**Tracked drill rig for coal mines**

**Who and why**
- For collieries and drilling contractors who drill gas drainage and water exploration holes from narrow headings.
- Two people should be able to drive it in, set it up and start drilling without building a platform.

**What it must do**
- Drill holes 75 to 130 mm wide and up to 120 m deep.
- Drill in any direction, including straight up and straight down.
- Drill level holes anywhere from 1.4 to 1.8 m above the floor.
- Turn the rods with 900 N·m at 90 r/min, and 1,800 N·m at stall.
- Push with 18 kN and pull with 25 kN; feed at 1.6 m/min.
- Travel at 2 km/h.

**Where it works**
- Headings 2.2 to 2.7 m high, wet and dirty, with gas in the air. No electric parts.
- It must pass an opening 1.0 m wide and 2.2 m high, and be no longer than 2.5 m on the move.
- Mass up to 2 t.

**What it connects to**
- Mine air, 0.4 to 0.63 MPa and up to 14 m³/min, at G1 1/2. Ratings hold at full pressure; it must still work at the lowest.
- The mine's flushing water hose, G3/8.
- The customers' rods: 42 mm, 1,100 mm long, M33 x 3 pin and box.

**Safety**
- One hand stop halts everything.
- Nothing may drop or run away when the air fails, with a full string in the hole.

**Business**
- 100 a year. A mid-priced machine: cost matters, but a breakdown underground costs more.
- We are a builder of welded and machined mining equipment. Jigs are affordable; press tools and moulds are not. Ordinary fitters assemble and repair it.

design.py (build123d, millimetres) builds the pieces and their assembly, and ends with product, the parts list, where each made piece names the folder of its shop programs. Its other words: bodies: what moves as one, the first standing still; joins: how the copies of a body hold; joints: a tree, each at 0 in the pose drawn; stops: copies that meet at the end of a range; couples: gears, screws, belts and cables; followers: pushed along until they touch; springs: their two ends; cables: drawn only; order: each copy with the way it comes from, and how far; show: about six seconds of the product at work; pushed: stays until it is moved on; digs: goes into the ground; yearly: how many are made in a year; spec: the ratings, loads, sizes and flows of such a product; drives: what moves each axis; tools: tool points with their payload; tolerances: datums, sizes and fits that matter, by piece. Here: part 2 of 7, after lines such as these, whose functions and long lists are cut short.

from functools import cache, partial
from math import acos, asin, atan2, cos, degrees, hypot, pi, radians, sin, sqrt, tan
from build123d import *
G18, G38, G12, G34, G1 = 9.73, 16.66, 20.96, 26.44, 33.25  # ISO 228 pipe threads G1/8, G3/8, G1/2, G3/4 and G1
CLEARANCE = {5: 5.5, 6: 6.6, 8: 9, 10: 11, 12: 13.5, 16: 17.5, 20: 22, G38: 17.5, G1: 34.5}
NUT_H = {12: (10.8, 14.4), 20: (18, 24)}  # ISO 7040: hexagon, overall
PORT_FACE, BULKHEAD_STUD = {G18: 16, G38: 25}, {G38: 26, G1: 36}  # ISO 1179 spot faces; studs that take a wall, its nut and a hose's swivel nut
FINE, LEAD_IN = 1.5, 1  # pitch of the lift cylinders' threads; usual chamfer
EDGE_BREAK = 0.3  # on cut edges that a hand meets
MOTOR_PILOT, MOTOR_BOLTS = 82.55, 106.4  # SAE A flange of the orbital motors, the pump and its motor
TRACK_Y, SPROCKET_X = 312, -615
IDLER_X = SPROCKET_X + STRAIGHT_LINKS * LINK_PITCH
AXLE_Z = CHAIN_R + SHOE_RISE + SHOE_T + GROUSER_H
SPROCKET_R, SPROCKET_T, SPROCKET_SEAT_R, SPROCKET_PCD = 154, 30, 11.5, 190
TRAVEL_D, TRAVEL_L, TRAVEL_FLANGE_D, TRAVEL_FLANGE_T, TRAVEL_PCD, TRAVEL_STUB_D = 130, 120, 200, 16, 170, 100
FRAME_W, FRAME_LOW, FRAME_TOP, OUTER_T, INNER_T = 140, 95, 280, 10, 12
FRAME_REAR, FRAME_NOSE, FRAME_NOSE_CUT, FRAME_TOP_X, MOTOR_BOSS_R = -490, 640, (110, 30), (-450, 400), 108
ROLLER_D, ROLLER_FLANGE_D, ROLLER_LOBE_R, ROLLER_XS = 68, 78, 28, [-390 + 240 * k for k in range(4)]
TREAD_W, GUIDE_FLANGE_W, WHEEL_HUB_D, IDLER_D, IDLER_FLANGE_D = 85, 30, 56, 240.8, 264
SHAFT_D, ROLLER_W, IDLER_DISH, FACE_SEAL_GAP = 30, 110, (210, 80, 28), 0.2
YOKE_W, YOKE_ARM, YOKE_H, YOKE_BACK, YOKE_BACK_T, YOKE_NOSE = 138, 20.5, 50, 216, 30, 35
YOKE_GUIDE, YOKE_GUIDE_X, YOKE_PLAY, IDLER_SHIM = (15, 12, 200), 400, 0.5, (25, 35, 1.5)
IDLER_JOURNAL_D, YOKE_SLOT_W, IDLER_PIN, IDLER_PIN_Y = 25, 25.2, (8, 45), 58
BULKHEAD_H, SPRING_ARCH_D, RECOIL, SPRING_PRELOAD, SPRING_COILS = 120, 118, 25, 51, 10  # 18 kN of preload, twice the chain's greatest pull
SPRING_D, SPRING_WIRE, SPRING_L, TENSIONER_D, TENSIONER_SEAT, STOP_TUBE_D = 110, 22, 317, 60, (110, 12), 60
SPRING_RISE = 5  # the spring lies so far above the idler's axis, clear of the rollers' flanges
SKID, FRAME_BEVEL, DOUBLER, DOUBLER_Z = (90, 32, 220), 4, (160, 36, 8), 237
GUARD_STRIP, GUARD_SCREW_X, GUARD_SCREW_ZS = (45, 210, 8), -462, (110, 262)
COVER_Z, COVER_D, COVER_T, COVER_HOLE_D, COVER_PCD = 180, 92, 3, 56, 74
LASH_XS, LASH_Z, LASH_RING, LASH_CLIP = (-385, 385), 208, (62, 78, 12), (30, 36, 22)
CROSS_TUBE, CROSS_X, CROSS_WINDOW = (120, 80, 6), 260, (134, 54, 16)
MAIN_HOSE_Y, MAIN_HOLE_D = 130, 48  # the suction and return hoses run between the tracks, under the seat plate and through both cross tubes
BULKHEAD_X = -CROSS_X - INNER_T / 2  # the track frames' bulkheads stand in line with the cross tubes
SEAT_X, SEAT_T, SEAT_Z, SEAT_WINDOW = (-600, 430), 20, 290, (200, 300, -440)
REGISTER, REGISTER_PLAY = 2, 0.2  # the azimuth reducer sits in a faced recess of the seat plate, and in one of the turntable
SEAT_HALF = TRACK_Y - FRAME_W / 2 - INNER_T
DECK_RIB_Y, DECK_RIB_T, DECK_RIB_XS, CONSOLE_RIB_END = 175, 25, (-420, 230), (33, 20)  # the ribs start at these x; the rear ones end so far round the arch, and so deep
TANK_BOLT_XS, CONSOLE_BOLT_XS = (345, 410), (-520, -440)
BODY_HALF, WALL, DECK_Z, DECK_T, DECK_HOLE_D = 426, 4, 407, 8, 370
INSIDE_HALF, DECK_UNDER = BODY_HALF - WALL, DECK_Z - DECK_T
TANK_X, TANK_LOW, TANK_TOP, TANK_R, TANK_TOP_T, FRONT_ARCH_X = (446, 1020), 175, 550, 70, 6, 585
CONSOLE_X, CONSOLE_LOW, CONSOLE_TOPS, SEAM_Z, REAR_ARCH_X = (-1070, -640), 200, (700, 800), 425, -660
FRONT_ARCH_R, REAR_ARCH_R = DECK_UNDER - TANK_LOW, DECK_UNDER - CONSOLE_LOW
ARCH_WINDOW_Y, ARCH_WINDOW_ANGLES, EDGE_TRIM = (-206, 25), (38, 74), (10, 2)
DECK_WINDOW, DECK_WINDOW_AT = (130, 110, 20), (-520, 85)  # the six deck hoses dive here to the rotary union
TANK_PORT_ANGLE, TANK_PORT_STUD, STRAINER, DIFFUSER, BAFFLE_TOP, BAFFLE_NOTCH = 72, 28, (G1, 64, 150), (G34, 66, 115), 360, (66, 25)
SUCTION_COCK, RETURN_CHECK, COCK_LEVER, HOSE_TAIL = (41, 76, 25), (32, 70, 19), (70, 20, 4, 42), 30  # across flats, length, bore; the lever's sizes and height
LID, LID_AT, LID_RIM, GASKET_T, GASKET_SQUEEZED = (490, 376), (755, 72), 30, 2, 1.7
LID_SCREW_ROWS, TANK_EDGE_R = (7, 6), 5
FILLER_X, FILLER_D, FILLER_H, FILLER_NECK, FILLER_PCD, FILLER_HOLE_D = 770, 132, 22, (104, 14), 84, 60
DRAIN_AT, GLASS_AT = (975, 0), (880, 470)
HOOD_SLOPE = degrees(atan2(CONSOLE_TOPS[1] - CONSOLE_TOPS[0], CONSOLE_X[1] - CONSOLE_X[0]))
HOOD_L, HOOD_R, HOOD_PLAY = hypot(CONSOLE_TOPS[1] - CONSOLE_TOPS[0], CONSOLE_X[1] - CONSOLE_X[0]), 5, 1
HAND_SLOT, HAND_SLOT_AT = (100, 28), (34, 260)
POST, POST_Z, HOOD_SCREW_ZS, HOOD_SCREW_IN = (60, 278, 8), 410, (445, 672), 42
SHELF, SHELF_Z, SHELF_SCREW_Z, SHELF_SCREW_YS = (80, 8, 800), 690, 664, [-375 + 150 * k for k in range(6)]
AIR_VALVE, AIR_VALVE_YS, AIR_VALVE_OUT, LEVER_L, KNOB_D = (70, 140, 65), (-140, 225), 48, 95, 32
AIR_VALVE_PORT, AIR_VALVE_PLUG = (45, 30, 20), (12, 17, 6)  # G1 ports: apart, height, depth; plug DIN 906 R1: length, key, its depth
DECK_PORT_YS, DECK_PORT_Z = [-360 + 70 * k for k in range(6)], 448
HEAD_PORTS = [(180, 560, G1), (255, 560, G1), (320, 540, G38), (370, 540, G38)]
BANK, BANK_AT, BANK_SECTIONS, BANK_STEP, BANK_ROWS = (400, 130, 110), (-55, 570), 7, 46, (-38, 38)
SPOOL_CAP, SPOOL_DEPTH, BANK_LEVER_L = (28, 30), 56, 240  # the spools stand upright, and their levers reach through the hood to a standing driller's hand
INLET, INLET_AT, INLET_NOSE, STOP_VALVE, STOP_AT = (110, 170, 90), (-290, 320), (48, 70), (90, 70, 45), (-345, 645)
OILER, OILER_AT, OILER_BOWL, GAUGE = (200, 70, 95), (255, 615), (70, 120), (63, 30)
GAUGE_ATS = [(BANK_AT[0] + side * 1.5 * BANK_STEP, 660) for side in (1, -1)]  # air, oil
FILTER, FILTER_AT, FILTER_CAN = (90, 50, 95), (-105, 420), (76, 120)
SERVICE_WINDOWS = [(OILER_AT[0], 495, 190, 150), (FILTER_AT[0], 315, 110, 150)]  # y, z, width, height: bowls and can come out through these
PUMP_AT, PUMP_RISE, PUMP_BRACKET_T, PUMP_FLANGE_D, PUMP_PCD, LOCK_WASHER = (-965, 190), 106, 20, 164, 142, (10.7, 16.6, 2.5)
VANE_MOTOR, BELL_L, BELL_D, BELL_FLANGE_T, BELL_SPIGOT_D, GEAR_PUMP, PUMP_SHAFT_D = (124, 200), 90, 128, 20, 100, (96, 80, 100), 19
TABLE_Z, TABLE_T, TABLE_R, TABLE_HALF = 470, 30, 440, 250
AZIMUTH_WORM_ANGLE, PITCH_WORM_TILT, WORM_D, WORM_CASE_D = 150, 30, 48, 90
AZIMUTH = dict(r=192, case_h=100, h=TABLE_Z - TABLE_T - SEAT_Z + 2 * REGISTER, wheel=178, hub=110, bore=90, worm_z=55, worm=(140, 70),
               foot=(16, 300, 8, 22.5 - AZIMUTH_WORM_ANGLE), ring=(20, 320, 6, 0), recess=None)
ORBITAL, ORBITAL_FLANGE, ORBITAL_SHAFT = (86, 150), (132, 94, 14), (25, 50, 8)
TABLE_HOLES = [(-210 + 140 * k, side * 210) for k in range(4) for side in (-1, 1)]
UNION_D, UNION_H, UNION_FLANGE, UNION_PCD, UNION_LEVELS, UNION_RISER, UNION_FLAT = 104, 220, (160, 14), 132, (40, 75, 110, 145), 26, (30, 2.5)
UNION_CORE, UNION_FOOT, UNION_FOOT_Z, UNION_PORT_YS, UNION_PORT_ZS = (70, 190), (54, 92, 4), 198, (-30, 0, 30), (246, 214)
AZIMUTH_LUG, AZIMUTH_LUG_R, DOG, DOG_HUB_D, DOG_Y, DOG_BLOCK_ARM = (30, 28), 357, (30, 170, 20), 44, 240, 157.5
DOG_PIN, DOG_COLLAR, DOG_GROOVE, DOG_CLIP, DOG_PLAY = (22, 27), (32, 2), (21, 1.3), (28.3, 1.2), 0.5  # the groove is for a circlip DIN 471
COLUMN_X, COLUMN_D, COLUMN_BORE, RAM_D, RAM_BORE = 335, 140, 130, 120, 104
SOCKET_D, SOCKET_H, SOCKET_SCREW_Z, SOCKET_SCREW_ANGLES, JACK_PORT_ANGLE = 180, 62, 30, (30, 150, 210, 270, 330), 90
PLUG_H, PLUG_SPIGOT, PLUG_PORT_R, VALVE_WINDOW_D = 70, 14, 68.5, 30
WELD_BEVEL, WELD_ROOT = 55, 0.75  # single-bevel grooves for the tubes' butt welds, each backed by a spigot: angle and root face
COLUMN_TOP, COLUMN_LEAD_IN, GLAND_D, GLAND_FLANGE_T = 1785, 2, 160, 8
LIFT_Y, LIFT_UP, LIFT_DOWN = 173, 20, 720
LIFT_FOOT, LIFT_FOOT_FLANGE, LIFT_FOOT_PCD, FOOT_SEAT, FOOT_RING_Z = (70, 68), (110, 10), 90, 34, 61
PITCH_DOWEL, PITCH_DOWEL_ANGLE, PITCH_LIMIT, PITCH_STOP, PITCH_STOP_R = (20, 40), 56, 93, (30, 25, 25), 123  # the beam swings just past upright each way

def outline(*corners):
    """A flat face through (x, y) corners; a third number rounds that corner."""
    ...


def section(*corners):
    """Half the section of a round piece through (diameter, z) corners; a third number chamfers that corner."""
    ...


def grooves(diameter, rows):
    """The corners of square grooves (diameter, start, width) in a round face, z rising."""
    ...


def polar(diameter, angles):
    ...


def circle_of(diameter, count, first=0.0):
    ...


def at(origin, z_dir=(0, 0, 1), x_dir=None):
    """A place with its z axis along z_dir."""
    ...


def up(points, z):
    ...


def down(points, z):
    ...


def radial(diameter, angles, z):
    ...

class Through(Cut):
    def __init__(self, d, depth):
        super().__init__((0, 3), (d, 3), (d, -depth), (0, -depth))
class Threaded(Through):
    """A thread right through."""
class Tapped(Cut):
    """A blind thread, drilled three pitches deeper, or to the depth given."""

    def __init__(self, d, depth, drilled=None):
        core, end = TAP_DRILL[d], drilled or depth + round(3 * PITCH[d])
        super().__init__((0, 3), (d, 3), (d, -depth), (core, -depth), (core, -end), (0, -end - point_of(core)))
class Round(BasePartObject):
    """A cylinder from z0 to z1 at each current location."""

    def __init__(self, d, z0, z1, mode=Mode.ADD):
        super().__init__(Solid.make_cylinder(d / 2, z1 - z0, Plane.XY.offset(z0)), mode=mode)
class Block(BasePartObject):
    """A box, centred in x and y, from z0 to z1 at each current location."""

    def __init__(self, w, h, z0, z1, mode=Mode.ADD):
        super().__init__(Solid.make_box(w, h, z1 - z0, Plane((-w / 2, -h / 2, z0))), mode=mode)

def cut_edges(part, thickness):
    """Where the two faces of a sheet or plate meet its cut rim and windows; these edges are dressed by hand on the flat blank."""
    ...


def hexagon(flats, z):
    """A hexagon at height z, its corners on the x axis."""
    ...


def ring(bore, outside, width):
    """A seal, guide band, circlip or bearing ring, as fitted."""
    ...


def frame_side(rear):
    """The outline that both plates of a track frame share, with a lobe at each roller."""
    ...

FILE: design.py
def make_outer_plate():
    """Its top edge is bevelled on both faces: the outer bevel sheds stone, the inner one takes the weld."""
    with BuildPart() as plate:
        extrude(frame_side(FRAME_REAR), OUTER_T)
        for face, inward in ((0, FRAME_BEVEL), (OUTER_T, -FRAME_BEVEL)):
            extrude(Plane.YZ * outline((FRAME_TOP, face + inward), (FRAME_TOP, face), (FRAME_TOP - FRAME_BEVEL, face)), FRAME_NOSE, both=True, mode=Mode.SUBTRACT)
        with Locations((SPROCKET_X, AXLE_Z, OUTER_T)):
            Through(2 * SPROCKET_R + 4, OUTER_T)
        with Locations((0, COVER_Z, OUTER_T)):
            Through(COVER_HOLE_D, OUTER_T)
            with Locations(circle_of(COVER_PCD, 2, 90)):
                Threaded(6, OUTER_T)
        with Locations(up([(GUARD_SCREW_X, z) for z in GUARD_SCREW_ZS], OUTER_T)):
            Threaded(8, OUTER_T)
    return plate.part


def make_frame_doubler():
    """It stiffens the outer plate under the skid."""
    width, height, thick = DOUBLER
    with BuildPart() as pad:
        extrude(outline((-width / 2, 0, 4), (width / 2, 0, 4), (width / 2, height, 25), (-width / 2, height, 25)), thick)
    return pad.part


def make_guard_strip():
    """It closes the gap before the sprocket, and comes off to let the sprocket out."""
    width, height, thick = GUARD_STRIP
    with BuildPart() as strip:
        with Locations((FRAME_REAR + width / 2, FRAME_LOW + height / 2)):
            Block(width, height, 0, thick)
        with Locations(up([(GUARD_SCREW_X, z) for z in GUARD_SCREW_ZS], thick)):
            Through(CLEARANCE[8], thick)
    return strip.part


def make_inner_plate():
    with BuildPart() as plate:
        with BuildSketch():
            add(frame_side(SPROCKET_X))
            with Locations((SPROCKET_X, AXLE_Z)):
                Circle(MOTOR_BOSS_R)
                Circle(TRAVEL_D / 2 + 0.25, mode=Mode.SUBTRACT)
                with Locations(circle_of(TRAVEL_PCD, 8)):
                    Circle(CLEARANCE[12] / 2, mode=Mode.SUBTRACT)
        extrude(amount=INNER_T)
        chamfer(cut_edges(plate.part, INNER_T), EDGE_BREAK)
    return plate.part


def make_frame_top():
    with BuildPart() as plate:
        Block(FRAME_TOP_X[1] - FRAME_TOP_X[0], FRAME_W, 0, OUTER_T)
    return plate.part


def bulkhead(hole_d):
    with BuildPart() as plate:
        Block(FRAME_W, BULKHEAD_H, 0, INNER_T)
        with Locations((0, AXLE_Z + SPRING_RISE - FRAME_TOP + OUTER_T + BULKHEAD_H / 2, INNER_T)):
            Through(hole_d, INNER_T)
    return plate.part


def make_bulkhead():
    return bulkhead(CLEARANCE[16])


def make_spring_bulkhead():
    return bulkhead(SPRING_ARCH_D)


def make_yoke_guide():
    with BuildPart() as bar:
        Block(*YOKE_GUIDE[:2], 0, YOKE_GUIDE[2])
    return bar.part


def make_skid():
    width, height, length = SKID
    with BuildPart() as skid:
        extrude(outline((-length / 2, 0), (length / 2, 0), (length / 2 - height, height), (height - length / 2, height)), width / 2, both=True)
    return skid.part


def make_frame_cover():
    with BuildPart() as cover:
        Round(COVER_D, 0, COVER_T)
        with Locations(up(circle_of(COVER_PCD, 2, 90), COVER_T)):
            Through(CLEARANCE[6], COVER_T)
    return cover.part


def make_lashing_ring():
    width, length, wire = LASH_RING
    with BuildPart() as part:
        path = outline((-width / 2, 0, wire), (width / 2, 0, wire), (width / 2, -length, width / 2 - 1), (-width / 2, -length, width / 2 - 1)).outer_wire()
        with BuildSketch(Plane(path @ 0, z_dir=path % 0)):
            Circle(wire / 2)
        sweep(path=path)
    return part.part


def make_lashing_clip():
    width, length, height = LASH_CLIP
    with BuildPart() as clip:
        Block(width, length, 0, height)
        fillet(clip.edges().filter_by(Axis.X).group_by(Axis.Z)[-1], height / 2)
        with Locations(at((width / 2, 0, LASH_RING[2] / 2 + 2), (1, 0, 0))):
            Through(LASH_RING[2] + 0.4, width)
    return clip.part


def wheel(tread_d, flange_d, width, dish=None):
    """The shell of a sealed roller or idler: two treads, and a guide flange between the links."""
    hub = [(WHEEL_HUB_D, width / 2, LEAD_IN), (WHEEL_HUB_D, TREAD_W / 2)] if width > TREAD_W else []
    hollow = [(dish[1], TREAD_W / 2), (dish[1], TREAD_W / 2 - dish[2]), (dish[0], TREAD_W / 2 - dish[2]), (dish[0], TREAD_W / 2)] if dish else []
    half = [(SHAFT_D + 0.1, width / 2), *hub, *hollow, (tread_d, TREAD_W / 2, 2), (tread_d, GUIDE_FLANGE_W / 2), (flange_d, GUIDE_FLANGE_W / 2, 2)]
    with BuildPart() as part:
        revolve(section(*half, *[(c[0], -c[1], *c[2:]) for c in half[::-1]]), Axis.Z)
    return part.part


def shaft_ends(length):
    return up([(0, 0)], length / 2) + down([(0, 0)], -length / 2)


def wheel_shaft(width, length, journal=()):
    """The section of its shaft, with the two collars that carry the face seals; journal: the corners of an end that stands out beyond them."""
    half = [*(journal or [(0, length / 2)]), (WHEEL_HUB_D, length / 2, LEAD_IN), (WHEEL_HUB_D, width / 2 + FACE_SEAL_GAP), (SHAFT_D, width / 2 + FACE_SEAL_GAP)]
    return section(*half, *[(c[0], -c[1], *c[2:]) for c in half[::-1]])


def make_roller_shaft():
    with BuildPart() as shaft:
        revolve(wheel_shaft(ROLLER_W, FRAME_W), Axis.Z)
        with Locations(shaft_ends(FRAME_W)):
            Tapped(12, 28)
    return shaft.part


IDLER_SHAFT_L = YOKE_W - 2 * YOKE_ARM - 2 * IDLER_SHIM[2]


def make_idler_shaft():
    """Its journals bear in the yoke's slots; the pins only keep it in and from turning."""
    d, end = IDLER_JOURNAL_D, YOKE_W / 2 - 1
    with BuildPart() as shaft:
        revolve(wheel_shaft(TREAD_W, IDLER_SHAFT_L, [(0, end), (d, end, LEAD_IN), (d, IDLER_SHAFT_L / 2)]), Axis.Z)
        with Locations([place for side in (-1, 1) for place in radial(d, [90], side * IDLER_PIN_Y)]):
            Through(IDLER_PIN[0] + 0.5, d)
    return shaft.part


def make_roller():
    return wheel(ROLLER_D, ROLLER_FLANGE_D, ROLLER_W)


def make_idler():
    return wheel(IDLER_D, IDLER_FLANGE_D, TREAD_W, IDLER_DISH)


def yoke_face(width):
    out, gap, back = width / 2, YOKE_W / 2 - YOKE_ARM, YOKE_BACK_T - YOKE_BACK
    return outline((-YOKE_BACK, -out), (YOKE_NOSE, -out), (YOKE_NOSE, -gap), (back, -gap, 10), (back, gap, 10), (YOKE_NOSE, gap), (YOKE_NOSE, out), (-YOKE_BACK, out))


def yoke_slot():
    """In x and z. It is open to the front, so that the track presses the idler's journals into its round end."""
    return Pos(YOKE_NOSE, YOKE_H / 2) * SlotCenterToCenter(2 * YOKE_NOSE, YOKE_SLOT_W)


def make_yoke():
    """Its origin lies under the idler's centre."""
    slot = Plane.XZ * yoke_slot()
    with BuildPart() as yoke:
        extrude(yoke_face(YOKE_W), YOKE_H)
        extrude(slot, YOKE_W / 2, both=True, mode=Mode.SUBTRACT)
        with Locations(up([(0, side * IDLER_PIN_Y) for side in (-1, 1)], YOKE_H)):
            Through(IDLER_PIN[0], YOKE_H)
        with Locations(at((-YOKE_BACK, 0, YOKE_H / 2 + SPRING_RISE), (-1, 0, 0))):
            Through(CLEARANCE[20], YOKE_BACK_T)
    return yoke.part


TENSIONER_L = IDLER_X - YOKE_BACK - BULKHEAD_X - INNER_T  # from the bulkhead to the yoke
TENSIONER_END = TENSIONER_L + YOKE_BACK_T + NUT_H[20][1] + 3


def make_tensioner():
    """Its grease nipple faces the round cover in the track frame."""
    seat = TENSIONER_L - SPRING_L
    with BuildPart() as unit:
        revolve(section((0, 0), (TENSIONER_D, 0, 2), (TENSIONER_D, seat - TENSIONER_SEAT[1]), (TENSIONER_SEAT[0], seat - TENSIONER_SEAT[1]), (TENSIONER_SEAT[0], seat),
                        (STOP_TUBE_D, seat), (STOP_TUBE_D, TENSIONER_L - RECOIL), (20, TENSIONER_L - RECOIL), (20, TENSIONER_END, LEAD_IN), (0, TENSIONER_END)), Axis.Z)
        with Locations(radial(TENSIONER_D, [0], -BULKHEAD_X - INNER_T)):
            Round(14, -2, 5)
            Round(6.5, 5, 12)
        with Locations(down([(0, 0)], 0)):
            Tapped(16, 26)
    return unit.part


def make_recoil_spring():
    with BuildPart() as spring:
        Round(SPRING_D, 0, SPRING_L)
        Round(SPRING_D - 2 * SPRING_WIRE, 0, SPRING_L, Mode.SUBTRACT)
    return spring.part


def box_tube(width, height, wall, length):
    with BuildPart() as tube:
        with BuildSketch():
            RectangleRounded(width, height, wall + 1)
            RectangleRounded(width - 2 * wall, height - 2 * wall, 1, mode=Mode.SUBTRACT)
        extrude(amount=length)
    return tube.part


def cross_windows(y=0):
    return [at((side * CROSS_TUBE[0] / 2, 0, SEAT_HALF + y), (side, 0, 0)) for side in (-1, 1)]


def main_holes():
    return cross_windows(-MAIN_HOSE_Y) + cross_windows(MAIN_HOSE_Y)


def make_cross_tube():
    with BuildPart() as tube:
        add(box_tube(*CROSS_TUBE, 2 * SEAT_HALF))
        with Locations(main_holes()):
            Through(MAIN_HOLE_D, CROSS_TUBE[2] + 1)
    return tube.part


def make_hose_tube():
    """The rear cross tube; the hoses to the rotary union pass through it."""
    with BuildPart() as tube:
        add(make_cross_tube())
        with BuildSketch(*[Plane(place) for place in cross_windows()]):
            RectangleRounded(*CROSS_WINDOW)
        extrude(amount=-CROSS_TUBE[2], mode=Mode.SUBTRACT)
    return tube.part


def bolts(pattern, turn=0.0):
    _, circle, count, first = pattern
    return circle_of(circle, count, first + turn)


SEAT_REGISTER = (2 * AZIMUTH["r"] + REGISTER_PLAY, 2 * AZIMUTH["bore"] - 2)
DECK_BOLTS = [(x, side * DECK_RIB_Y) for x in CONSOLE_BOLT_XS + TANK_BOLT_XS for side in (-1, 1)]


def seat_face():
    """The hole in its middle keeps the rotary union's core from turning."""
    with BuildSketch() as face:
        with Locations((sum(SEAT_X) / 2, 0)):
            Rectangle(SEAT_X[1] - SEAT_X[0], 2 * SEAT_HALF)
        RectangleRounded(UNION_FOOT[0] + 2, UNION_FOOT[1] + 2, UNION_FOOT[2], mode=Mode.SUBTRACT)
        with Locations((SEAT_WINDOW[2], 0)):
            RectangleRounded(*SEAT_WINDOW[:2], 40, mode=Mode.SUBTRACT)
    return face.sketch


def make_seat_plate():
    with BuildPart() as plate:
        extrude(seat_face(), SEAT_T)
        with Locations((0, 0, SEAT_T - REGISTER)):
            add(ring(*SEAT_REGISTER[::-1], REGISTER), mode=Mode.SUBTRACT)
        with Locations(up(bolts(AZIMUTH["foot"], AZIMUTH_WORM_ANGLE), SEAT_T)):
            Through(CLEARANCE[16], SEAT_T)
        with Locations(up(DECK_BOLTS, SEAT_T)):
            Through(CLEARANCE[12] + 1, SEAT_T)
    return plate.part


def under_arch(x, radius, angle):
    return x + radius * sin(radians(angle)), DECK_UNDER - radius + radius * cos(radians(angle))


def deck_rib(start, arch_x, radius, angle, heel, bolt_xs):
    """It stands on the seat plate, and follows the deck's underside out round an arch."""
    with BuildPart() as rib:
        with BuildSketch():
            with BuildLine():
                ThreePointArc((arch_x, DECK_UNDER), under_arch(arch_x, radius, angle / 2), under_arch(arch_x, radius, angle))
                Polyline(under_arch(arch_x, radius, angle), *heel, (start, SEAT_Z), (start, DECK_UNDER), (arch_x, DECK_UNDER))
            make_face()
        extrude(amount=DECK_RIB_T, dir=(0, 0, 1))
        with Locations([at((x, SEAT_Z, DECK_RIB_T / 2), (0, -1, 0)) for x in bolt_xs]):
            Tapped(12, 30)
    return rib.part


def make_tank_rib():
    angle = degrees(acos(1 - (DECK_UNDER - SEAT_Z) / FRONT_ARCH_R))
    return deck_rib(DECK_RIB_XS[1], FRONT_ARCH_X, FRONT_ARCH_R, angle, [], TANK_BOLT_XS)


def make_console_rib():
    angle, depth = CONSOLE_RIB_END
    x, z = under_arch(REAR_ARCH_X, REAR_ARCH_R, -angle)
    return deck_rib(DECK_RIB_XS[0], REAR_ARCH_X, REAR_ARCH_R, -angle, [(x, z - depth), (SEAT_X[0], SEAT_Z)], CONSOLE_BOLT_XS)


# ================================================================ slewing reducers and their motors
def worm_x(size):
    return size["wheel"] + 1 + WORM_D / 2


def worm_frame(size):
    """The motor's seat: z points along the worm, away from the motor."""
    return at((worm_x(size), size["worm"][0], size["worm_z"]), (0, -1, 0))


def slew_housing(size):
    floor, length = 32, sum(size["worm"])
    with BuildPart() as housing:
        revolve(section((2 * size["bore"], 0), (2 * size["r"], 0, 0.5), (2 * size["r"], size["case_h"], 6), (2 * size["bore"], size["case_h"])), Axis.Z)
        with Locations(worm_frame(size)):
            Round(WORM_CASE_D, 0, length)
        with BuildSketch(Plane(worm_frame(size))):
            RectangleRounded(*ORBITAL_FLANGE[:2], 30)
        extrude(amount=24)
        revolve(section((2 * size["hub"], floor), (2 * size["wheel"] + 4, floor), (2 * size["wheel"] + 4, size["h"]), (2 * size["hub"], size["h"])), Axis.Z, mode=Mode.SUBTRACT)
        with Locations(worm_frame(size)):
            Round(WORM_D + 0.2, 0, length - 12, Mode.SUBTRACT)
            Round(MOTOR_PILOT + 0.05, 0, 6, Mode.SUBTRACT)
            with Locations(down(circle_of(MOTOR_BOLTS, 2), 0)):
                Through(12, 22)
        with Locations(down(bolts(size["foot"]), 0)):
            Through(size["foot"][0], 23)
        if size["recess"]:
            Round(size["recess"][0], 0, size["recess"][1], Mode.SUBTRACT)
            with Locations(down(polar(size["foot"][1], [PITCH_WORM_TILT - PITCH_DOWEL_ANGLE - 90]), 0)):
                Through(PITCH_DOWEL[0] + 0.02, PITCH_DOWEL[1] / 2 + 2)
    return housing.part


def slew_ring(size):
    with BuildPart() as part:
        revolve(section((2 * size["hub"] + 0.2, 32.1), (2 * size["wheel"], 32.1), (2 * size["wheel"], size["h"], 0.5), (2 * size["hub"] + 0.2, size["h"])), Axis.Z)
        with Locations(up(bolts(size["ring"]), size["h"])):
            Through(size["ring"][0], 36)
    return part.part


def slew_worm(size):
    d, length, key = ORBITAL_SHAFT
    with BuildPart() as worm:
        Round(WORM_D, 5.1, sum(size["worm"]) - 12.1)
        Round(d + 0.04, 0, length + 2, Mode.SUBTRACT)
        with Locations((d / 2, 0)):
            Block(6.4, key + 0.04, 0, length + 2, Mode.SUBTRACT)
    return worm.part


def make_orbital_motor():
    d, length = ORBITAL
    with BuildPart() as motor:
        with BuildSketch():
            RectangleRounded(*ORBITAL_FLANGE[:2], 40)
        extrude(amount=-ORBITAL_FLANGE[2])
        revolve(section((0, -length), (d, -length, 4), (d, 36 - length), (d - 4, 36 - length), (d - 4, 0), (MOTOR_PILOT, 0), (MOTOR_PILOT, 5), (0, 5)), Axis.Z)
        with Locations((d / 4, 0)):
            Block(d / 2, 56, 45 - length, -62)
        with Locations(up(circle_of(MOTOR_BOLTS, 2), 0)):
            Through(CLEARANCE[12], ORBITAL_FLANGE[2])
        Round(ORBITAL_SHAFT[0] + 0.1, -20, 5, Mode.SUBTRACT)
        Round(60.2, 20 - length - 0.1, -19.9, Mode.SUBTRACT)
    return motor.part


def make_orbital_shaft():
    d, length, key = ORBITAL_SHAFT
    with BuildPart() as shaft:
        Round(60, 20 - ORBITAL[1], -20)
        Round(d, -20, length)
        with Locations((d / 2, 0)):
            Block(6, key, 14, length - 4)
    return shaft.part


# ================================================================ deck and tank
def arch_place(x, radius, angle, y):
    """A place on the upper face of an arch, angle degrees from its crown toward +x."""
    way = (sin(radians(angle)), 0, cos(radians(angle)))
    return at((x + (radius + DECK_T) * way[0], y, DECK_UNDER - radius + (radius + DECK_T) * way[2]), way)


STRAINER_PLACE, DIFFUSER_PLACE = (arch_place(FRONT_ARCH_X, FRONT_ARCH_R, TANK_PORT_ANGLE, side * MAIN_HOSE_Y) for side in (1, -1))


def arch(x, radius, angles, ys, proud=0):
    """The section of the deck, or one that stands proud of both its faces, and the axis about which it rolls down."""
    start, low = Plane(arch_place(x, radius, angles[0], 0)), -DECK_T - proud
    face = Face(Wire.make_polygon([start.origin + start.z_dir * depth + Vector(0, y, 0) for depth, y in ((proud, ys[0]), (proud, ys[1]), (low, ys[1]), (low, ys[0]))]))
    return face, Axis((x, 0, DECK_UNDER - radius), (0, 1, 0)), angles[1] - angles[0]


def arch_window(grow=0, proud=0):
    """Where the hoses leave the console under the deck."""
    (near, far), turn = ARCH_WINDOW_ANGLES, degrees(grow / REAR_ARCH_R)
    return arch(REAR_ARCH_X, REAR_ARCH_R, (-far - turn, turn - near), (ARCH_WINDOW_Y[0] - grow, ARCH_WINDOW_Y[1] + grow), proud)


def make_edge_trim():
    lap, wall = EDGE_TRIM
    with BuildPart() as trim:
        revolve(*arch_window(lap, wall))
        revolve(*arch_window(2 * lap), mode=Mode.SUBTRACT)
        revolve(*arch_window())
        revolve(*arch_window(-wall, 2 * wall), mode=Mode.SUBTRACT)
    return trim.part


def deck_flat():
    with BuildSketch() as flat:
        with Locations(((FRONT_ARCH_X + REAR_ARCH_X) / 2, 0)):
            Rectangle(FRONT_ARCH_X - REAR_ARCH_X, 2 * INSIDE_HALF)
        Circle(DECK_HOLE_D / 2, mode=Mode.SUBTRACT)
        with Locations((0, DOG_Y)):
            Circle((DOG_PIN[0] + DOG_PLAY) / 2, mode=Mode.SUBTRACT)
        with Locations(DECK_WINDOW_AT):
            RectangleRounded(*DECK_WINDOW, mode=Mode.SUBTRACT)
    return flat.sketch


def make_deck():
    width = (-INSIDE_HALF, INSIDE_HALF)
    with BuildPart() as deck:
        extrude(deck_flat().moved(Pos(0, 0, DECK_UNDER)), DECK_T)
        revolve(*arch(FRONT_ARCH_X, FRONT_ARCH_R, (0, 90), width))
        revolve(*arch(REAR_ARCH_X, REAR_ARCH_R, (-90, 0), width))
        revolve(*arch_window(), mode=Mode.SUBTRACT)
        chamfer(cut_edges(deck.part, DECK_T), EDGE_BREAK)
        for place, (thread, *_) in ((STRAINER_PLACE, STRAINER), (DIFFUSER_PLACE, DIFFUSER)):
            with Locations(place):
                Threaded(thread, DECK_T + 2)
    return deck.part


def tank_plan(rear, inset):
    front, half, r = TANK_X[1] - inset, BODY_HALF - inset, TANK_R - inset
    return outline((rear, -half), (front, -half, r), (front, half, r), (rear, half))


def front_opening():
    """What the front arch takes out of the tank's sides, in x and z."""
    return outline((0, TANK_LOW - 1), (FRONT_ARCH_X + FRONT_ARCH_R, TANK_LOW - 1), (FRONT_ARCH_X + FRONT_ARCH_R, DECK_UNDER, FRONT_ARCH_R), (0, DECK_UNDER))


def make_tank_wall():
    with BuildPart() as wall:
        extrude(tank_plan(TANK_X[0], 0).moved(Pos(0, 0, TANK_LOW)), TANK_TOP - TANK_TOP_T - TANK_LOW)
        extrude(tank_plan(TANK_X[0], WALL), TANK_TOP, mode=Mode.SUBTRACT)
        extrude(Plane.XZ * front_opening(), BODY_HALF, both=True, mode=Mode.SUBTRACT)
        chamfer(cut_edges(wall.part, WALL), EDGE_BREAK)
        with Locations(at((GLASS_AT[0], BODY_HALF, GLASS_AT[1]), (0, 1, 0))):
            Through(CLEARANCE[G38], WALL)
    return wall.part


def make_tank_back():
    with BuildPart() as wall:
        Block(2 * INSIDE_HALF, TANK_TOP - TANK_TOP_T - DECK_Z, 0, WALL)
    return wall.part


def make_tank_floor():
    with BuildPart() as floor:
        extrude(tank_plan(FRONT_ARCH_X + FRONT_ARCH_R + DECK_T, WALL), WALL)
        with Locations((*DRAIN_AT, WALL)):
            Through(CLEARANCE[G38], WALL)
    return floor.part


def make_tank_baffle():
    """The returning oil must rise over it, and sheds its air on the way; its notch clears the drain."""
    front, floor, (width, height) = TANK_X[1] - WALL, TANK_LOW + WALL, BAFFLE_NOTCH
    with BuildPart() as baffle:
        with BuildSketch():
            add(outline((FRONT_ARCH_X, floor), (front - width, floor), (front - width, floor + height, 8), (front, floor + height), (front, BAFFLE_TOP), (FRONT_ARCH_X, BAFFLE_TOP)))
            with Locations((FRONT_ARCH_X, TANK_LOW)):
                Circle(FRONT_ARCH_R + DECK_T, mode=Mode.SUBTRACT)
        extrude(amount=WALL)
    return baffle.part


LID_SCREWS = [((i / (LID_SCREW_ROWS[0] - 1) - 0.5) * (LID[0] - LID_RIM), (j / (LID_SCREW_ROWS[1] - 1) - 0.5) * (LID[1] - LID_RIM))
              for i in range(LID_SCREW_ROWS[0]) for j in range(LID_SCREW_ROWS[1]) if i in (0, LID_SCREW_ROWS[0] - 1) or j in (0, LID_SCREW_ROWS[1] - 1)]
LID_OPENING = (LID[0] - 2 * LID_RIM, LID[1] - 2 * LID_RIM, 20)


def make_tank_top():
    with BuildPart() as top:
        with BuildSketch():
            add(tank_plan(TANK_X[0], 0))
            with Locations(LID_AT):
                RectangleRounded(*LID_OPENING, mode=Mode.SUBTRACT)
        extrude(amount=TANK_TOP_T)
        fillet(top.faces().sort_by(Axis.Z)[-1].outer_wire().edges(), TANK_EDGE_R)
        with Locations((*LID_AT, TANK_TOP_T)), Locations(LID_SCREWS):
            Threaded(6, TANK_TOP_T)
    return top.part


def make_lid_gasket():
    with BuildPart() as gasket:
        with BuildSketch():
            RectangleRounded(*LID, 12)
            RectangleRounded(*LID_OPENING, mode=Mode.SUBTRACT)
            with Locations(LID_SCREWS):
                Circle(3.5, mode=Mode.SUBTRACT)
        extrude(amount=GASKET_T)
    return gasket.part


def make_tank_lid():
    with BuildPart() as lid:
        with BuildSketch():
            RectangleRounded(*LID, 12)
            with Locations(LID_SCREWS):
                Circle(3.5, mode=Mode.SUBTRACT)
            with Locations((FILLER_X - LID_AT[0], 0)):
                Circle(FILLER_HOLE_D / 2, mode=Mode.SUBTRACT)
                with Locations(circle_of(FILLER_PCD, 3)):
                    Circle(3.5, mode=Mode.SUBTRACT)
        extrude(amount=WALL)
    return lid.part


def make_filler_neck():
    with BuildPart() as neck:
        Round(FILLER_NECK[0], 0, FILLER_NECK[1])
        Round(FILLER_HOLE_D, 0, FILLER_NECK[1], Mode.SUBTRACT)
        with Locations(down(circle_of(FILLER_PCD, 3), 0)):
            Through(6, 11)
    return neck.part


def make_filler_cap():
    with BuildPart() as cap:
        Round(FILLER_D, 0, FILLER_H)
        fillet(cap.edges().group_by(Axis.Z)[-1], FILLER_H / 2)
        Round(FILLER_HOLE_D, -10, 0)
    return cap.part


def oil_filter(thread, d, length):
    """A can on a threaded stud, which takes a valve on the far side of the wall."""
    with BuildPart() as can:
        extrude(hexagon(round(thread) + 8, 0), 12)
        revolve(section((0, 12), (d, 12, 4), (d, length, 4), (0, length)), Axis.Z)
        Round(thread, -TANK_PORT_STUD, 0)
        Round(round(thread) - 8, -TANK_PORT_STUD, length - 10, Mode.SUBTRACT)
    return can.part


TANK_VALVE_GAP = DECK_T + 4
TANK_VALVE_THREAD = TANK_PORT_STUD - TANK_VALVE_GAP + 2


def tank_valve(thread, flats, length, bore):
    """It screws onto that stud at z = 0, and its tail takes the hose."""
    with BuildPart() as valve:
        extrude(hexagon(flats, 0), length)
        Round(bore + 7, length, length + HOSE_TAIL)
        Round(thread, 0, TANK_VALVE_THREAD, Mode.SUBTRACT)
        Round(bore, 0, length + HOSE_TAIL, Mode.SUBTRACT)
    return valve.part


def make_suction_cock():
    (flats, length, _), (reach, width, thick, height) = SUCTION_COCK, COCK_LEVER
    with BuildPart() as cock:
        add(tank_valve(STRAINER[0], *SUCTION_COCK))
        with Locations(at((0, 0, length / 2), (0, 1, 0), (0, 0, 1))):
            Round(width, flats / 2, height)
            with Locations((reach / 2, 0)):
                Block(reach, width - 2, height - thick, height)
    return cock.part


def screw_plug(head_h, stud=14):
    with BuildPart() as plug:
        extrude(hexagon(24, 0), head_h)
        Round(G38, -stud, 0)
    return plug.part


# ================================================================ console
def wall_face(low, top):
    with BuildSketch() as face:
        side = [(INSIDE_HALF, low), (INSIDE_HALF, SEAM_Z), (INSIDE_HALF - HOOD_PLAY, SEAM_Z + 5), (INSIDE_HALF - HOOD_PLAY, top, HOOD_R + 2)]
        add(outline(*side, *[(-y, *rest) for y, *rest in side[::-1]]))
    return face.sketch


def make_console_front():
    with BuildPart() as wall:
        extrude(wall_face(DECK_Z, CONSOLE_TOPS[1] - 6), WALL)
        with Locations(up([(y, SHELF_SCREW_Z) for y in SHELF_SCREW_YS], WALL)):
            Through(CLEARANCE[8], WALL)
        for y, z, thread in HEAD_PORTS + [(y, DECK_PORT_Z, G38) for y in DECK_PORT_YS]:
            with Locations((y, z, WALL)):
                Through(CLEARANCE[thread], WALL)
    return wall.part


def corners_of(size, inset=15):
    return [(x * (size[0] / 2 - inset), y * (size[1] / 2 - inset)) for x in (-1, 1) for y in (-1, 1)]

PANEL_UNITS = [(BANK, BANK_AT), (INLET, INLET_AT), (STOP_VALVE, STOP_AT), (OILER, OILER_AT), (FILTER, FILTER_AT)]
PANEL_SCREWS = [(y + dy, z + dz) for size, (y, z) in PANEL_UNITS for dy, dz in corners_of(size)]
BANK_LEVERS = [BANK_STEP * (k - (BANK_SECTIONS - 1) / 2) for k in range(BANK_SECTIONS)]


def make_console_rear():
    """The driller's panel."""
    with BuildPart() as wall:
        extrude(wall_face(CONSOLE_LOW, CONSOLE_TOPS[0] - 5), WALL)
        for y, z, width, height in SERVICE_WINDOWS:
            with BuildSketch(), Locations((y, z)):
                RectangleRounded(width, height, 15)
            extrude(amount=WALL, mode=Mode.SUBTRACT)
        with Locations(up(PANEL_SCREWS, WALL)):
            Through(CLEARANCE[8] + 1, WALL)
        with Locations((*STOP_AT, WALL)):
            Through(30, WALL)
        with Locations((INLET_AT[0], INLET_AT[1] - 25, WALL)):
            Through(INLET_NOSE[0] + 4, WALL)
        with Locations(up(GAUGE_ATS, WALL)):
            Through(CLEARANCE[G38], WALL)
    return wall.part


def make_console_skirt():
    rear, front = CONSOLE_X
    with BuildPart() as skirt:
        with BuildSketch():
            add(outline((rear, CONSOLE_LOW), (front, CONSOLE_LOW), (front, SEAM_Z), (rear, SEAM_Z)))
            with Locations((REAR_ARCH_X, CONSOLE_LOW)):
                Circle(REAR_ARCH_R, mode=Mode.SUBTRACT)
                Rectangle(REAR_ARCH_R, REAR_ARCH_R, align=Align.MIN, mode=Mode.SUBTRACT)
        extrude(amount=WALL)
        chamfer(cut_edges(skirt.part, WALL), EDGE_BREAK)
    return skirt.part


PUMP_FEET, PUMP_COUPLING = (-50, 50), (55, 60)
PUMP_FEET_AT = [(PUMP_AT[0] + x, PUMP_AT[1] - PUMP_BRACKET_T / 2) for x in PUMP_FEET]
COUPLING_SCREW = radial(PUMP_COUPLING[0], [90], 13)


def make_console_floor():
    rear, front = CONSOLE_X[0] + WALL, REAR_ARCH_X - REAR_ARCH_R - DECK_T
    with BuildPart() as floor:
        extrude(outline((rear, -INSIDE_HALF), (front, -INSIDE_HALF), (front, INSIDE_HALF), (rear, INSIDE_HALF)), WALL)
        with Locations(up(PUMP_FEET_AT, WALL)):
            Through(CLEARANCE[10], WALL)
    return floor.part


def make_console_post():
    width, height, thick = POST
    with BuildPart() as post:
        extrude(outline((WALL, POST_Z), (WALL + width, POST_Z), (WALL + width, POST_Z + height), (WALL, POST_Z + height)), thick)
        with Locations(up([(HOOD_SCREW_IN, z) for z in HOOD_SCREW_ZS], thick)):
            Threaded(8, thick)
    return post.part


HOOD_PLACE = Pos(CONSOLE_X[0], 0, CONSOLE_TOPS[0]) * Rot(0, -HOOD_SLOPE, 0)
HOOD_SCREWS = [(x, z) for x in (CONSOLE_X[0] + HOOD_SCREW_IN, CONSOLE_X[1] - HOOD_SCREW_IN) for z in HOOD_SCREW_ZS]
AIR_VALVE_X = CONSOLE_X[1] - WALL - AIR_VALVE_OUT
LEVER_ATS = [(AIR_VALVE_X, y) for y in AIR_VALVE_YS] + [(CONSOLE_X[0] + WALL + SPOOL_DEPTH, BANK_AT[0] + y) for y in BANK_LEVERS]


def on_hood(x, z):
    """A point of the console's side, along and above the hood's sloping top."""
    point = (HOOD_PLACE.inverse() * Pos(x, 0, z)).position
    return point.X, point.Z


def hood_side():
    bend = -HOOD_R - WALL
    with BuildSketch() as side:
        add(outline((0, bend), on_hood(CONSOLE_X[0], SEAM_Z + 1.5), on_hood(CONSOLE_X[1], SEAM_Z + 1.5), (HOOD_L, bend)))
        with Locations([on_hood(x, z) for x, z in HOOD_SCREWS]):
            Circle(5, mode=Mode.SUBTRACT)
    return side.sketch


def hood_slots():
    """Keyholes that lift off over the levers' knobs, and a slot for each hand."""
    with BuildSketch() as slots:
        with Locations([((x - CONSOLE_X[0]) / cos(radians(HOOD_SLOPE)), y) for x, y in LEVER_ATS]):
            SlotOverall(64, 18)
            Circle(KNOB_D / 2 + 3)
        with Locations([(HAND_SLOT_AT[0], side * HAND_SLOT_AT[1]) for side in (-1, 1)]):
            SlotOverall(*HAND_SLOT, rotation=90)
    return slots.sketch


def hood_flank():
    """Its edges are dressed, but for the one that runs into the bend."""
    with BuildPart() as flank:
        extrude(hood_side(), WALL, dir=(0, 0, 1))
        chamfer([edge for edge in cut_edges(flank.part, WALL) if edge.center().Y < -HOOD_R - 2 * WALL], EDGE_BREAK)
    return flank.part


def make_hood():
    bend = HOOD_R + WALL
    with BuildPart() as hood:
        with BuildSketch(Plane.YZ):
            add(outline((-BODY_HALF, -2 * bend), (BODY_HALF, -2 * bend), (BODY_HALF, 0, bend), (-BODY_HALF, 0, bend)))
            add(outline((-INSIDE_HALF, -2 * bend), (INSIDE_HALF, -2 * bend), (INSIDE_HALF, -WALL, HOOD_R), (-INSIDE_HALF, -WALL, HOOD_R)), mode=Mode.SUBTRACT)
            with Locations((0, -2 * bend)):
                Rectangle(3 * BODY_HALF, 2 * bend, mode=Mode.SUBTRACT)
        extrude(amount=HOOD_L)
        extrude(hood_slots(), -WALL, dir=(0, 0, 1), mode=Mode.SUBTRACT)
        chamfer([edge for edge in cut_edges(hood.part, WALL) if edge.center().Z > 1 - bend], EDGE_BREAK)
        with Locations([Plane.XZ.offset(y) for y in (INSIDE_HALF, -BODY_HALF)]):
            add(hood_flank())
    return hood.part


AIR_VALVE_FEET = (-40, 40)
AIR_VALVE_PORTS = {name: at((-AIR_VALVE[0] / 2, k * AIR_VALVE_PORT[0], AIR_VALVE_PORT[1]), (-1, 0, 0)) for k, name in enumerate("APB", -1)}


def make_shelf():
    """An angle: x points into the console, y down, z along it."""
    leg, wall, length = SHELF
    with BuildPart() as shelf:
        extrude(outline((0, 0), (leg, 0), (leg, wall), (wall, wall), (wall, leg), (0, leg)), length / 2, both=True)
        with Locations([at((0, SHELF_Z - SHELF_SCREW_Z, y), (-1, 0, 0)) for y in SHELF_SCREW_YS]):
            Threaded(8, wall)
        with Locations([at((AIR_VALVE_OUT, 0, -y - foot), (0, -1, 0)) for y in AIR_VALVE_YS for foot in AIR_VALVE_FEET]):
            Through(CLEARANCE[8], wall)
    return shelf.part


def make_air_valve():
    """Its lever leads the supply from P, in the middle, to work port A or B."""
    width, length, height = AIR_VALVE
    with BuildPart() as valve:
        Block(width, length, 0, height)
        chamfer(valve.edges().filter_by(Axis.Z), 4)
        with Locations(*AIR_VALVE_PORTS.values()):
            Through(G1, AIR_VALVE_PORT[2])
        with Locations(down([(0, y) for y in AIR_VALVE_FEET], 0)):
            Through(8, 16)
        with Locations((0, 0, height)):
            Through(10, 16)
    return valve.part


def make_air_valve_plug():
    """It shuts the spare work port of the pump's valve, since the pump turns one way only."""
    length, key, depth = AIR_VALVE_PLUG
    with BuildPart() as plug:
        revolve(section((0, -length), (G1, -length, LEAD_IN), (G1, 0), (0, 0)), Axis.Z)
        extrude(hexagon(key, 0), -depth, mode=Mode.SUBTRACT)
    return plug.part


def make_lever(length):
    with BuildPart() as lever:
        Round(10, -12, 0)
        Round(13, 0, length)
        with Locations((0, 0, length)):
            Sphere(KNOB_D / 2)
    return lever.part


def make_stop_button():
    with BuildPart() as button:
        revolve(section((0, -12), (10, -12), (10, 0), (20, 0), (20, 26), (60, 26), (60, 42, 8), (0, 42)), Axis.Z)
    return button.part


LEVER_SEATS = [at((y, BANK[1] / 2 + SPOOL_CAP[1], SPOOL_DEPTH), (0, 1, 0)) for y in BANK_LEVERS]


def make_valve_bank():
    """Each spool has its lever's cap above and its spring's cap below; the ports face into the console."""
    width, height, depth = BANK
    with BuildPart() as bank:
        Block(width, height - 30, 0, depth)
        with Locations([(side * (width / 2 - 16), 0) for side in (-1, 1)]):
            Block(32, height, 0, depth)
        with Locations([(y, 0) for y in BANK_LEVERS]):
            Block(BANK_STEP - 4, height, 0, depth)
        with Locations(LEVER_SEATS):
            Round(SPOOL_CAP[0], -height - 2 * SPOOL_CAP[1], 0)
            Through(10, 16)
        with Locations(down(corners_of(BANK), 0)):
            Through(8, 16)
    return bank.part


def make_air_inlet():
    with BuildPart() as inlet:
        Block(*INLET[:2], 0, INLET[2])
        with Locations((0, -25)):
            Round(INLET_NOSE[0], -INLET_NOSE[1], 0)  # G1 1/2
            Round(38, -INLET_NOSE[1], 40, Mode.SUBTRACT)
        with Locations(down(corners_of(INLET), 0)):
            Through(8, 16)
    return inlet.part


def make_stop_valve():
    with BuildPart() as valve:
        Block(*STOP_VALVE[:2], 0, STOP_VALVE[2])
        with Locations(down(corners_of(STOP_VALVE), 0)):
            Through(8, 16)
        with Locations(down([(0, 0)], 0)):
            Through(10, 16)
    return valve.part


def bowl_unit(head, bowl, xs):
    """A head on the panel, with the bowls or the can that screw into it from below."""
    (width, height, depth), (d, length) = head, bowl
    with BuildPart() as unit:
        Block(width, height, 0, depth)
        with Locations([at((x, -height / 2, depth / 2 + 5), (0, -1, 0)) for x in xs]):
            Round(d, 0, length)
        with Locations(down(corners_of(head), 0)):
            Through(8, 16)
    return unit.part


def make_gauge():
    d, height = GAUGE
    with BuildPart() as gauge:
        extrude(hexagon(22, 0), 8)
        revolve(section((0, 8), (d, 8, 3), (d, height + 8), (d - 6, height + 8), (d - 6, height + 5), (0, height + 5)), Axis.Z)
        Round(G38, -BULKHEAD_STUD[G38], 0)
    return gauge.part


def make_pump_bracket():
    r = PUMP_FLANGE_D / 2
    with BuildPart() as bracket:
        with BuildSketch():
            Circle(r)
            Rectangle(2 * r, PUMP_RISE, align=(Align.CENTER, Align.MAX))
            Circle(BELL_SPIGOT_D / 2 + 1.5, mode=Mode.SUBTRACT)
        extrude(amount=PUMP_BRACKET_T)
        with Locations(up(circle_of(PUMP_PCD, 4, 45), PUMP_BRACKET_T)):
            Through(CLEARANCE[8], PUMP_BRACKET_T)
        with Locations([at((x, -PUMP_RISE, PUMP_BRACKET_T / 2), (0, -1, 0)) for x in PUMP_FEET]):
            Tapped(10, 20)
    return bracket.part


def make_vane_motor():
    d, length = VANE_MOTOR
    with BuildPart() as motor:
        revolve(section((0, -length), (d, -length, 10), (d, -14), (PUMP_FLANGE_D, -14), (PUMP_FLANGE_D, 0), (MOTOR_PILOT, 0), (MOTOR_PILOT, 6), (PUMP_SHAFT_D + 0.1, 6),
                        (PUMP_SHAFT_D + 0.1, -29.9), (80.2, -29.9), (80.2, 29.9 - length), (0, 29.9 - length)), Axis.Z)
        with Locations(up(circle_of(PUMP_PCD, 4, 45), 0)):
            Through(CLEARANCE[8], 14)
        with Locations(at((0, d / 2 - 8, 50 - length), (0, 1, 0))):
            Round(50, 0, 78)
    return motor.part


def keyed_shaft(rotor_d, rotor_zs, end, key_zs):
    """The turning part of the pump or its motor."""
    with BuildPart() as shaft:
        Round(rotor_d, *rotor_zs)
        Round(PUMP_SHAFT_D, *sorted((rotor_zs[0], end)))
        with Locations((PUMP_SHAFT_D / 2, 0)):
            Block(5, 6, *key_zs)
    return shaft.part


def make_bell_housing():
    """Its spigot reaches through the bracket, so that one bore centres both motor and pump."""
    bore, back = MOTOR_PILOT + 0.05, 0.5 - PUMP_BRACKET_T
    with BuildPart() as bell:
        revolve(section((bore, back, 0.5), (BELL_SPIGOT_D, back, LEAD_IN), (BELL_SPIGOT_D, 0), (PUMP_FLANGE_D, 0, LEAD_IN), (PUMP_FLANGE_D, BELL_FLANGE_T, LEAD_IN),
                        (BELL_D, BELL_FLANGE_T), (BELL_D, BELL_L, LEAD_IN), (bore, BELL_L, 0.5)), Axis.Z)
        with Locations(down(circle_of(PUMP_PCD, 4, 45), 0)):
            Threaded(8, BELL_FLANGE_T)
        with Locations(up(circle_of(MOTOR_BOLTS, 2, 90), BELL_L)):
            Tapped(10, 20)
    return bell.part


def make_pump_coupling():
    d, length = PUMP_COUPLING
    with BuildPart() as coupling:
        Round(d, 0, length)
        Round(PUMP_SHAFT_D + 0.04, 0, length, Mode.SUBTRACT)
        with Locations((PUMP_SHAFT_D / 2, 0)):
            Block(5.6, 6.04, 0, length, Mode.SUBTRACT)
        with Locations(COUPLING_SCREW):
            Through(8, d / 2)
    return coupling.part


PUMP_OUTLET = at((0, GEAR_PUMP[1] / 2, 60), (0, 1, 0))


def make_gear_pump():
    width, height, length = GEAR_PUMP
    with BuildPart() as pump:
        with BuildSketch():
            RectangleRounded(width, MOTOR_BOLTS + 24, 30)
        extrude(amount=14)
        with BuildSketch():
            RectangleRounded(width, height, 20)
        extrude(amount=length)
        Round(MOTOR_PILOT, -5, 0)
        Round(PUMP_SHAFT_D + 0.1, -5, 40, Mode.SUBTRACT)
        Round(42.2, 39.9, 70.1, Mode.SUBTRACT)
        with Locations(up(circle_of(MOTOR_BOLTS, 2, 90), 14)):
            Through(CLEARANCE[10], 14)
        with Locations(PUMP_OUTLET):
            Through(G38, 14)
    return pump.part


# ================================================================ turntable
LIFT_FOOT_ANGLES = (0, 180)
TABLE_REGISTER = (2 * AZIMUTH["wheel"] + REGISTER_PLAY, 2 * AZIMUTH["hub"] - 2)


def table_face():
    with BuildSketch() as face:
        Circle(TABLE_R)
        Rectangle(3 * TABLE_R, 2 * TABLE_HALF, mode=Mode.INTERSECT)
        Circle(UNION_D / 2 + 1, mode=Mode.SUBTRACT)
    return face.sketch


def make_turntable():
    with BuildPart() as table:
        extrude(table_face(), TABLE_T)
        add(ring(*TABLE_REGISTER[::-1], REGISTER), mode=Mode.SUBTRACT)
        with Locations(up(bolts(AZIMUTH["ring"]), TABLE_T)):
            Through(CLEARANCE[20], TABLE_T)
        with Locations(up(TABLE_HOLES, TABLE_T)):
            Threaded(12, TABLE_T)
        with Locations(up(circle_of(UNION_PCD, 6, 15), TABLE_T)):
            Tapped(10, 20)
        with Locations([(side * COLUMN_X, LIFT_Y, TABLE_T) for side in (-1, 1)]), Locations(polar(LIFT_FOOT_PCD, LIFT_FOOT_ANGLES)):
            Tapped(10, 18)
    return table.part


def make_azimuth_lug():
    d, length = AZIMUTH_LUG
    with BuildPart() as lug:
        Round(d, -length, 0)
    return lug.part


def make_stop_dog():
    """The turntable's lug swings it over against one of two blocks: so the table makes one whole turn and no more, and can't wind up the head's hoses."""
    width, length, thick = DOG
    with BuildPart() as dog:
        with BuildSketch():
            Circle(DOG_HUB_D / 2)
            add(outline((-width / 2, 0), (width / 2, 0), (width / 2, length, 4), (-width / 2, length, 4)))
        extrude(amount=thick)
        with Locations((0, 0, thick)):
            Through(DOG_PIN[0] + DOG_PLAY, thick)
    return dog.part


DOG_GROOVE_Z = DOG_COLLAR[1] + DOG[2] + DOG_PLAY


def make_dog_pin():
    (d, top), (collar, height) = DOG_PIN, DOG_COLLAR
    with BuildPart() as part:
        revolve(section((0, -DECK_T), (d, -DECK_T, LEAD_IN), (d, 0), (collar, 0), (collar, height), (d, height), *grooves(d, [(DOG_GROOVE[0], DOG_GROOVE_Z, DOG_GROOVE[1])]),
                        (d, top, LEAD_IN), (0, top)), Axis.Z)
    return part.part


def union_outlets():
    """Four passages leave toward both columns, for jacks and lift; the pitch motor's two lines and its drain leave at the top."""
    return [p for z in UNION_LEVELS for p in radial(UNION_D - 2 * UNION_FLAT[1], (180, 0), z)] + up(polar(2 * UNION_RISER, (45, 135, 270)), UNION_H)


def union_inlets():
    return [at((-UNION_FOOT[0] / 2, y, z - TABLE_Z), (-1, 0, 0)) for z in UNION_PORT_ZS for y in UNION_PORT_YS]


UNION_SIDE_INLET = at((0, UNION_FOOT[1] / 2, sum(UNION_PORT_ZS) / 2 - TABLE_Z), (0, 1, 0), (-1, 0, 0))


def make_union_housing():
    (flange_d, flange_t), (core_d, core_l) = UNION_FLANGE, UNION_CORE
    with BuildPart() as housing:
        revolve(section((core_d + 0.1, 0), (flange_d, 0, LEAD_IN), (flange_d, flange_t, LEAD_IN), (UNION_D, flange_t), (UNION_D, UNION_H, 2), (0, UNION_H), (0, core_l + 0.1), (core_d + 0.1, core_l + 0.1)), Axis.Z)
        Round(core_d + 12.1, core_l - 10.1, core_l + 0.1, Mode.SUBTRACT)
        with Locations(up(circle_of(UNION_PCD, 6, 15), flange_t)):
            Through(CLEARANCE[10], flange_t)
        with Locations(union_outlets()):
            Round(UNION_FLAT[0], 0, UNION_FLAT[1], Mode.SUBTRACT)
            Through(G38, 13)
    return housing.part


def make_union_core():
    """It stands still, and reaches down through the reducer and the seat plate."""
    (d, length), shoulder = UNION_CORE, SEAT_Z + 10 - TABLE_Z
    with BuildPart() as core:
        with BuildSketch(Plane.XY.offset(shoulder)):
            RectangleRounded(*UNION_FOOT[:2], UNION_FOOT[2])
        extrude(amount=UNION_FOOT_Z - TABLE_Z - shoulder)
        Round(d, shoulder, length)
        Round(d + 12, length - 10, length)
        with Locations(*union_inlets(), UNION_SIDE_INLET):
            Through(G38, 13)
    return core.part


# ================================================================ roof jacks
def make_socket():
    with BuildPart() as socket:
        revolve(section((COLUMN_D + 0.6, 0), (SOCKET_D, 0), (SOCKET_D, SOCKET_H, 2), (COLUMN_D + 0.6, SOCKET_H, LEAD_IN)), Axis.Z)
        with Locations(radial(SOCKET_D, SOCKET_SCREW_ANGLES, SOCKET_SCREW_Z)):
            Through(CLEARANCE[16], SOCKET_D / 4)
        with Locations(radial(SOCKET_D, [JACK_PORT_ANGLE], SOCKET_SCREW_Z)):
            Through(VALVE_WINDOW_D, SOCKET_D / 4)
    return socket.part


COLUMN_Z = TABLE_Z + PLUG_H - PLUG_SPIGOT
COLUMN_L = COLUMN_TOP - COLUMN_Z


def make_column():
    """Cylinder tube, bought with its bore honed to H8. The piston goes in at the top, and its seals cross no hole."""
    with BuildPart() as tube:
        revolve(section((COLUMN_BORE, 0), (COLUMN_D, 0), (COLUMN_D, COLUMN_L), (COLUMN_BORE, COLUMN_L, COLUMN_LEAD_IN)), Axis.Z)
    return tube.part


def weld_groove(d, bore, seam):
    """The corners of a groove that opens the whole wall of a square-sawn tube, which stands on its root face at z = seam."""
    root = bore + 2 * WELD_ROOT
    return [(d, seam - round((d - root) / 2 * tan(radians(WELD_BEVEL)))), (root, seam)]
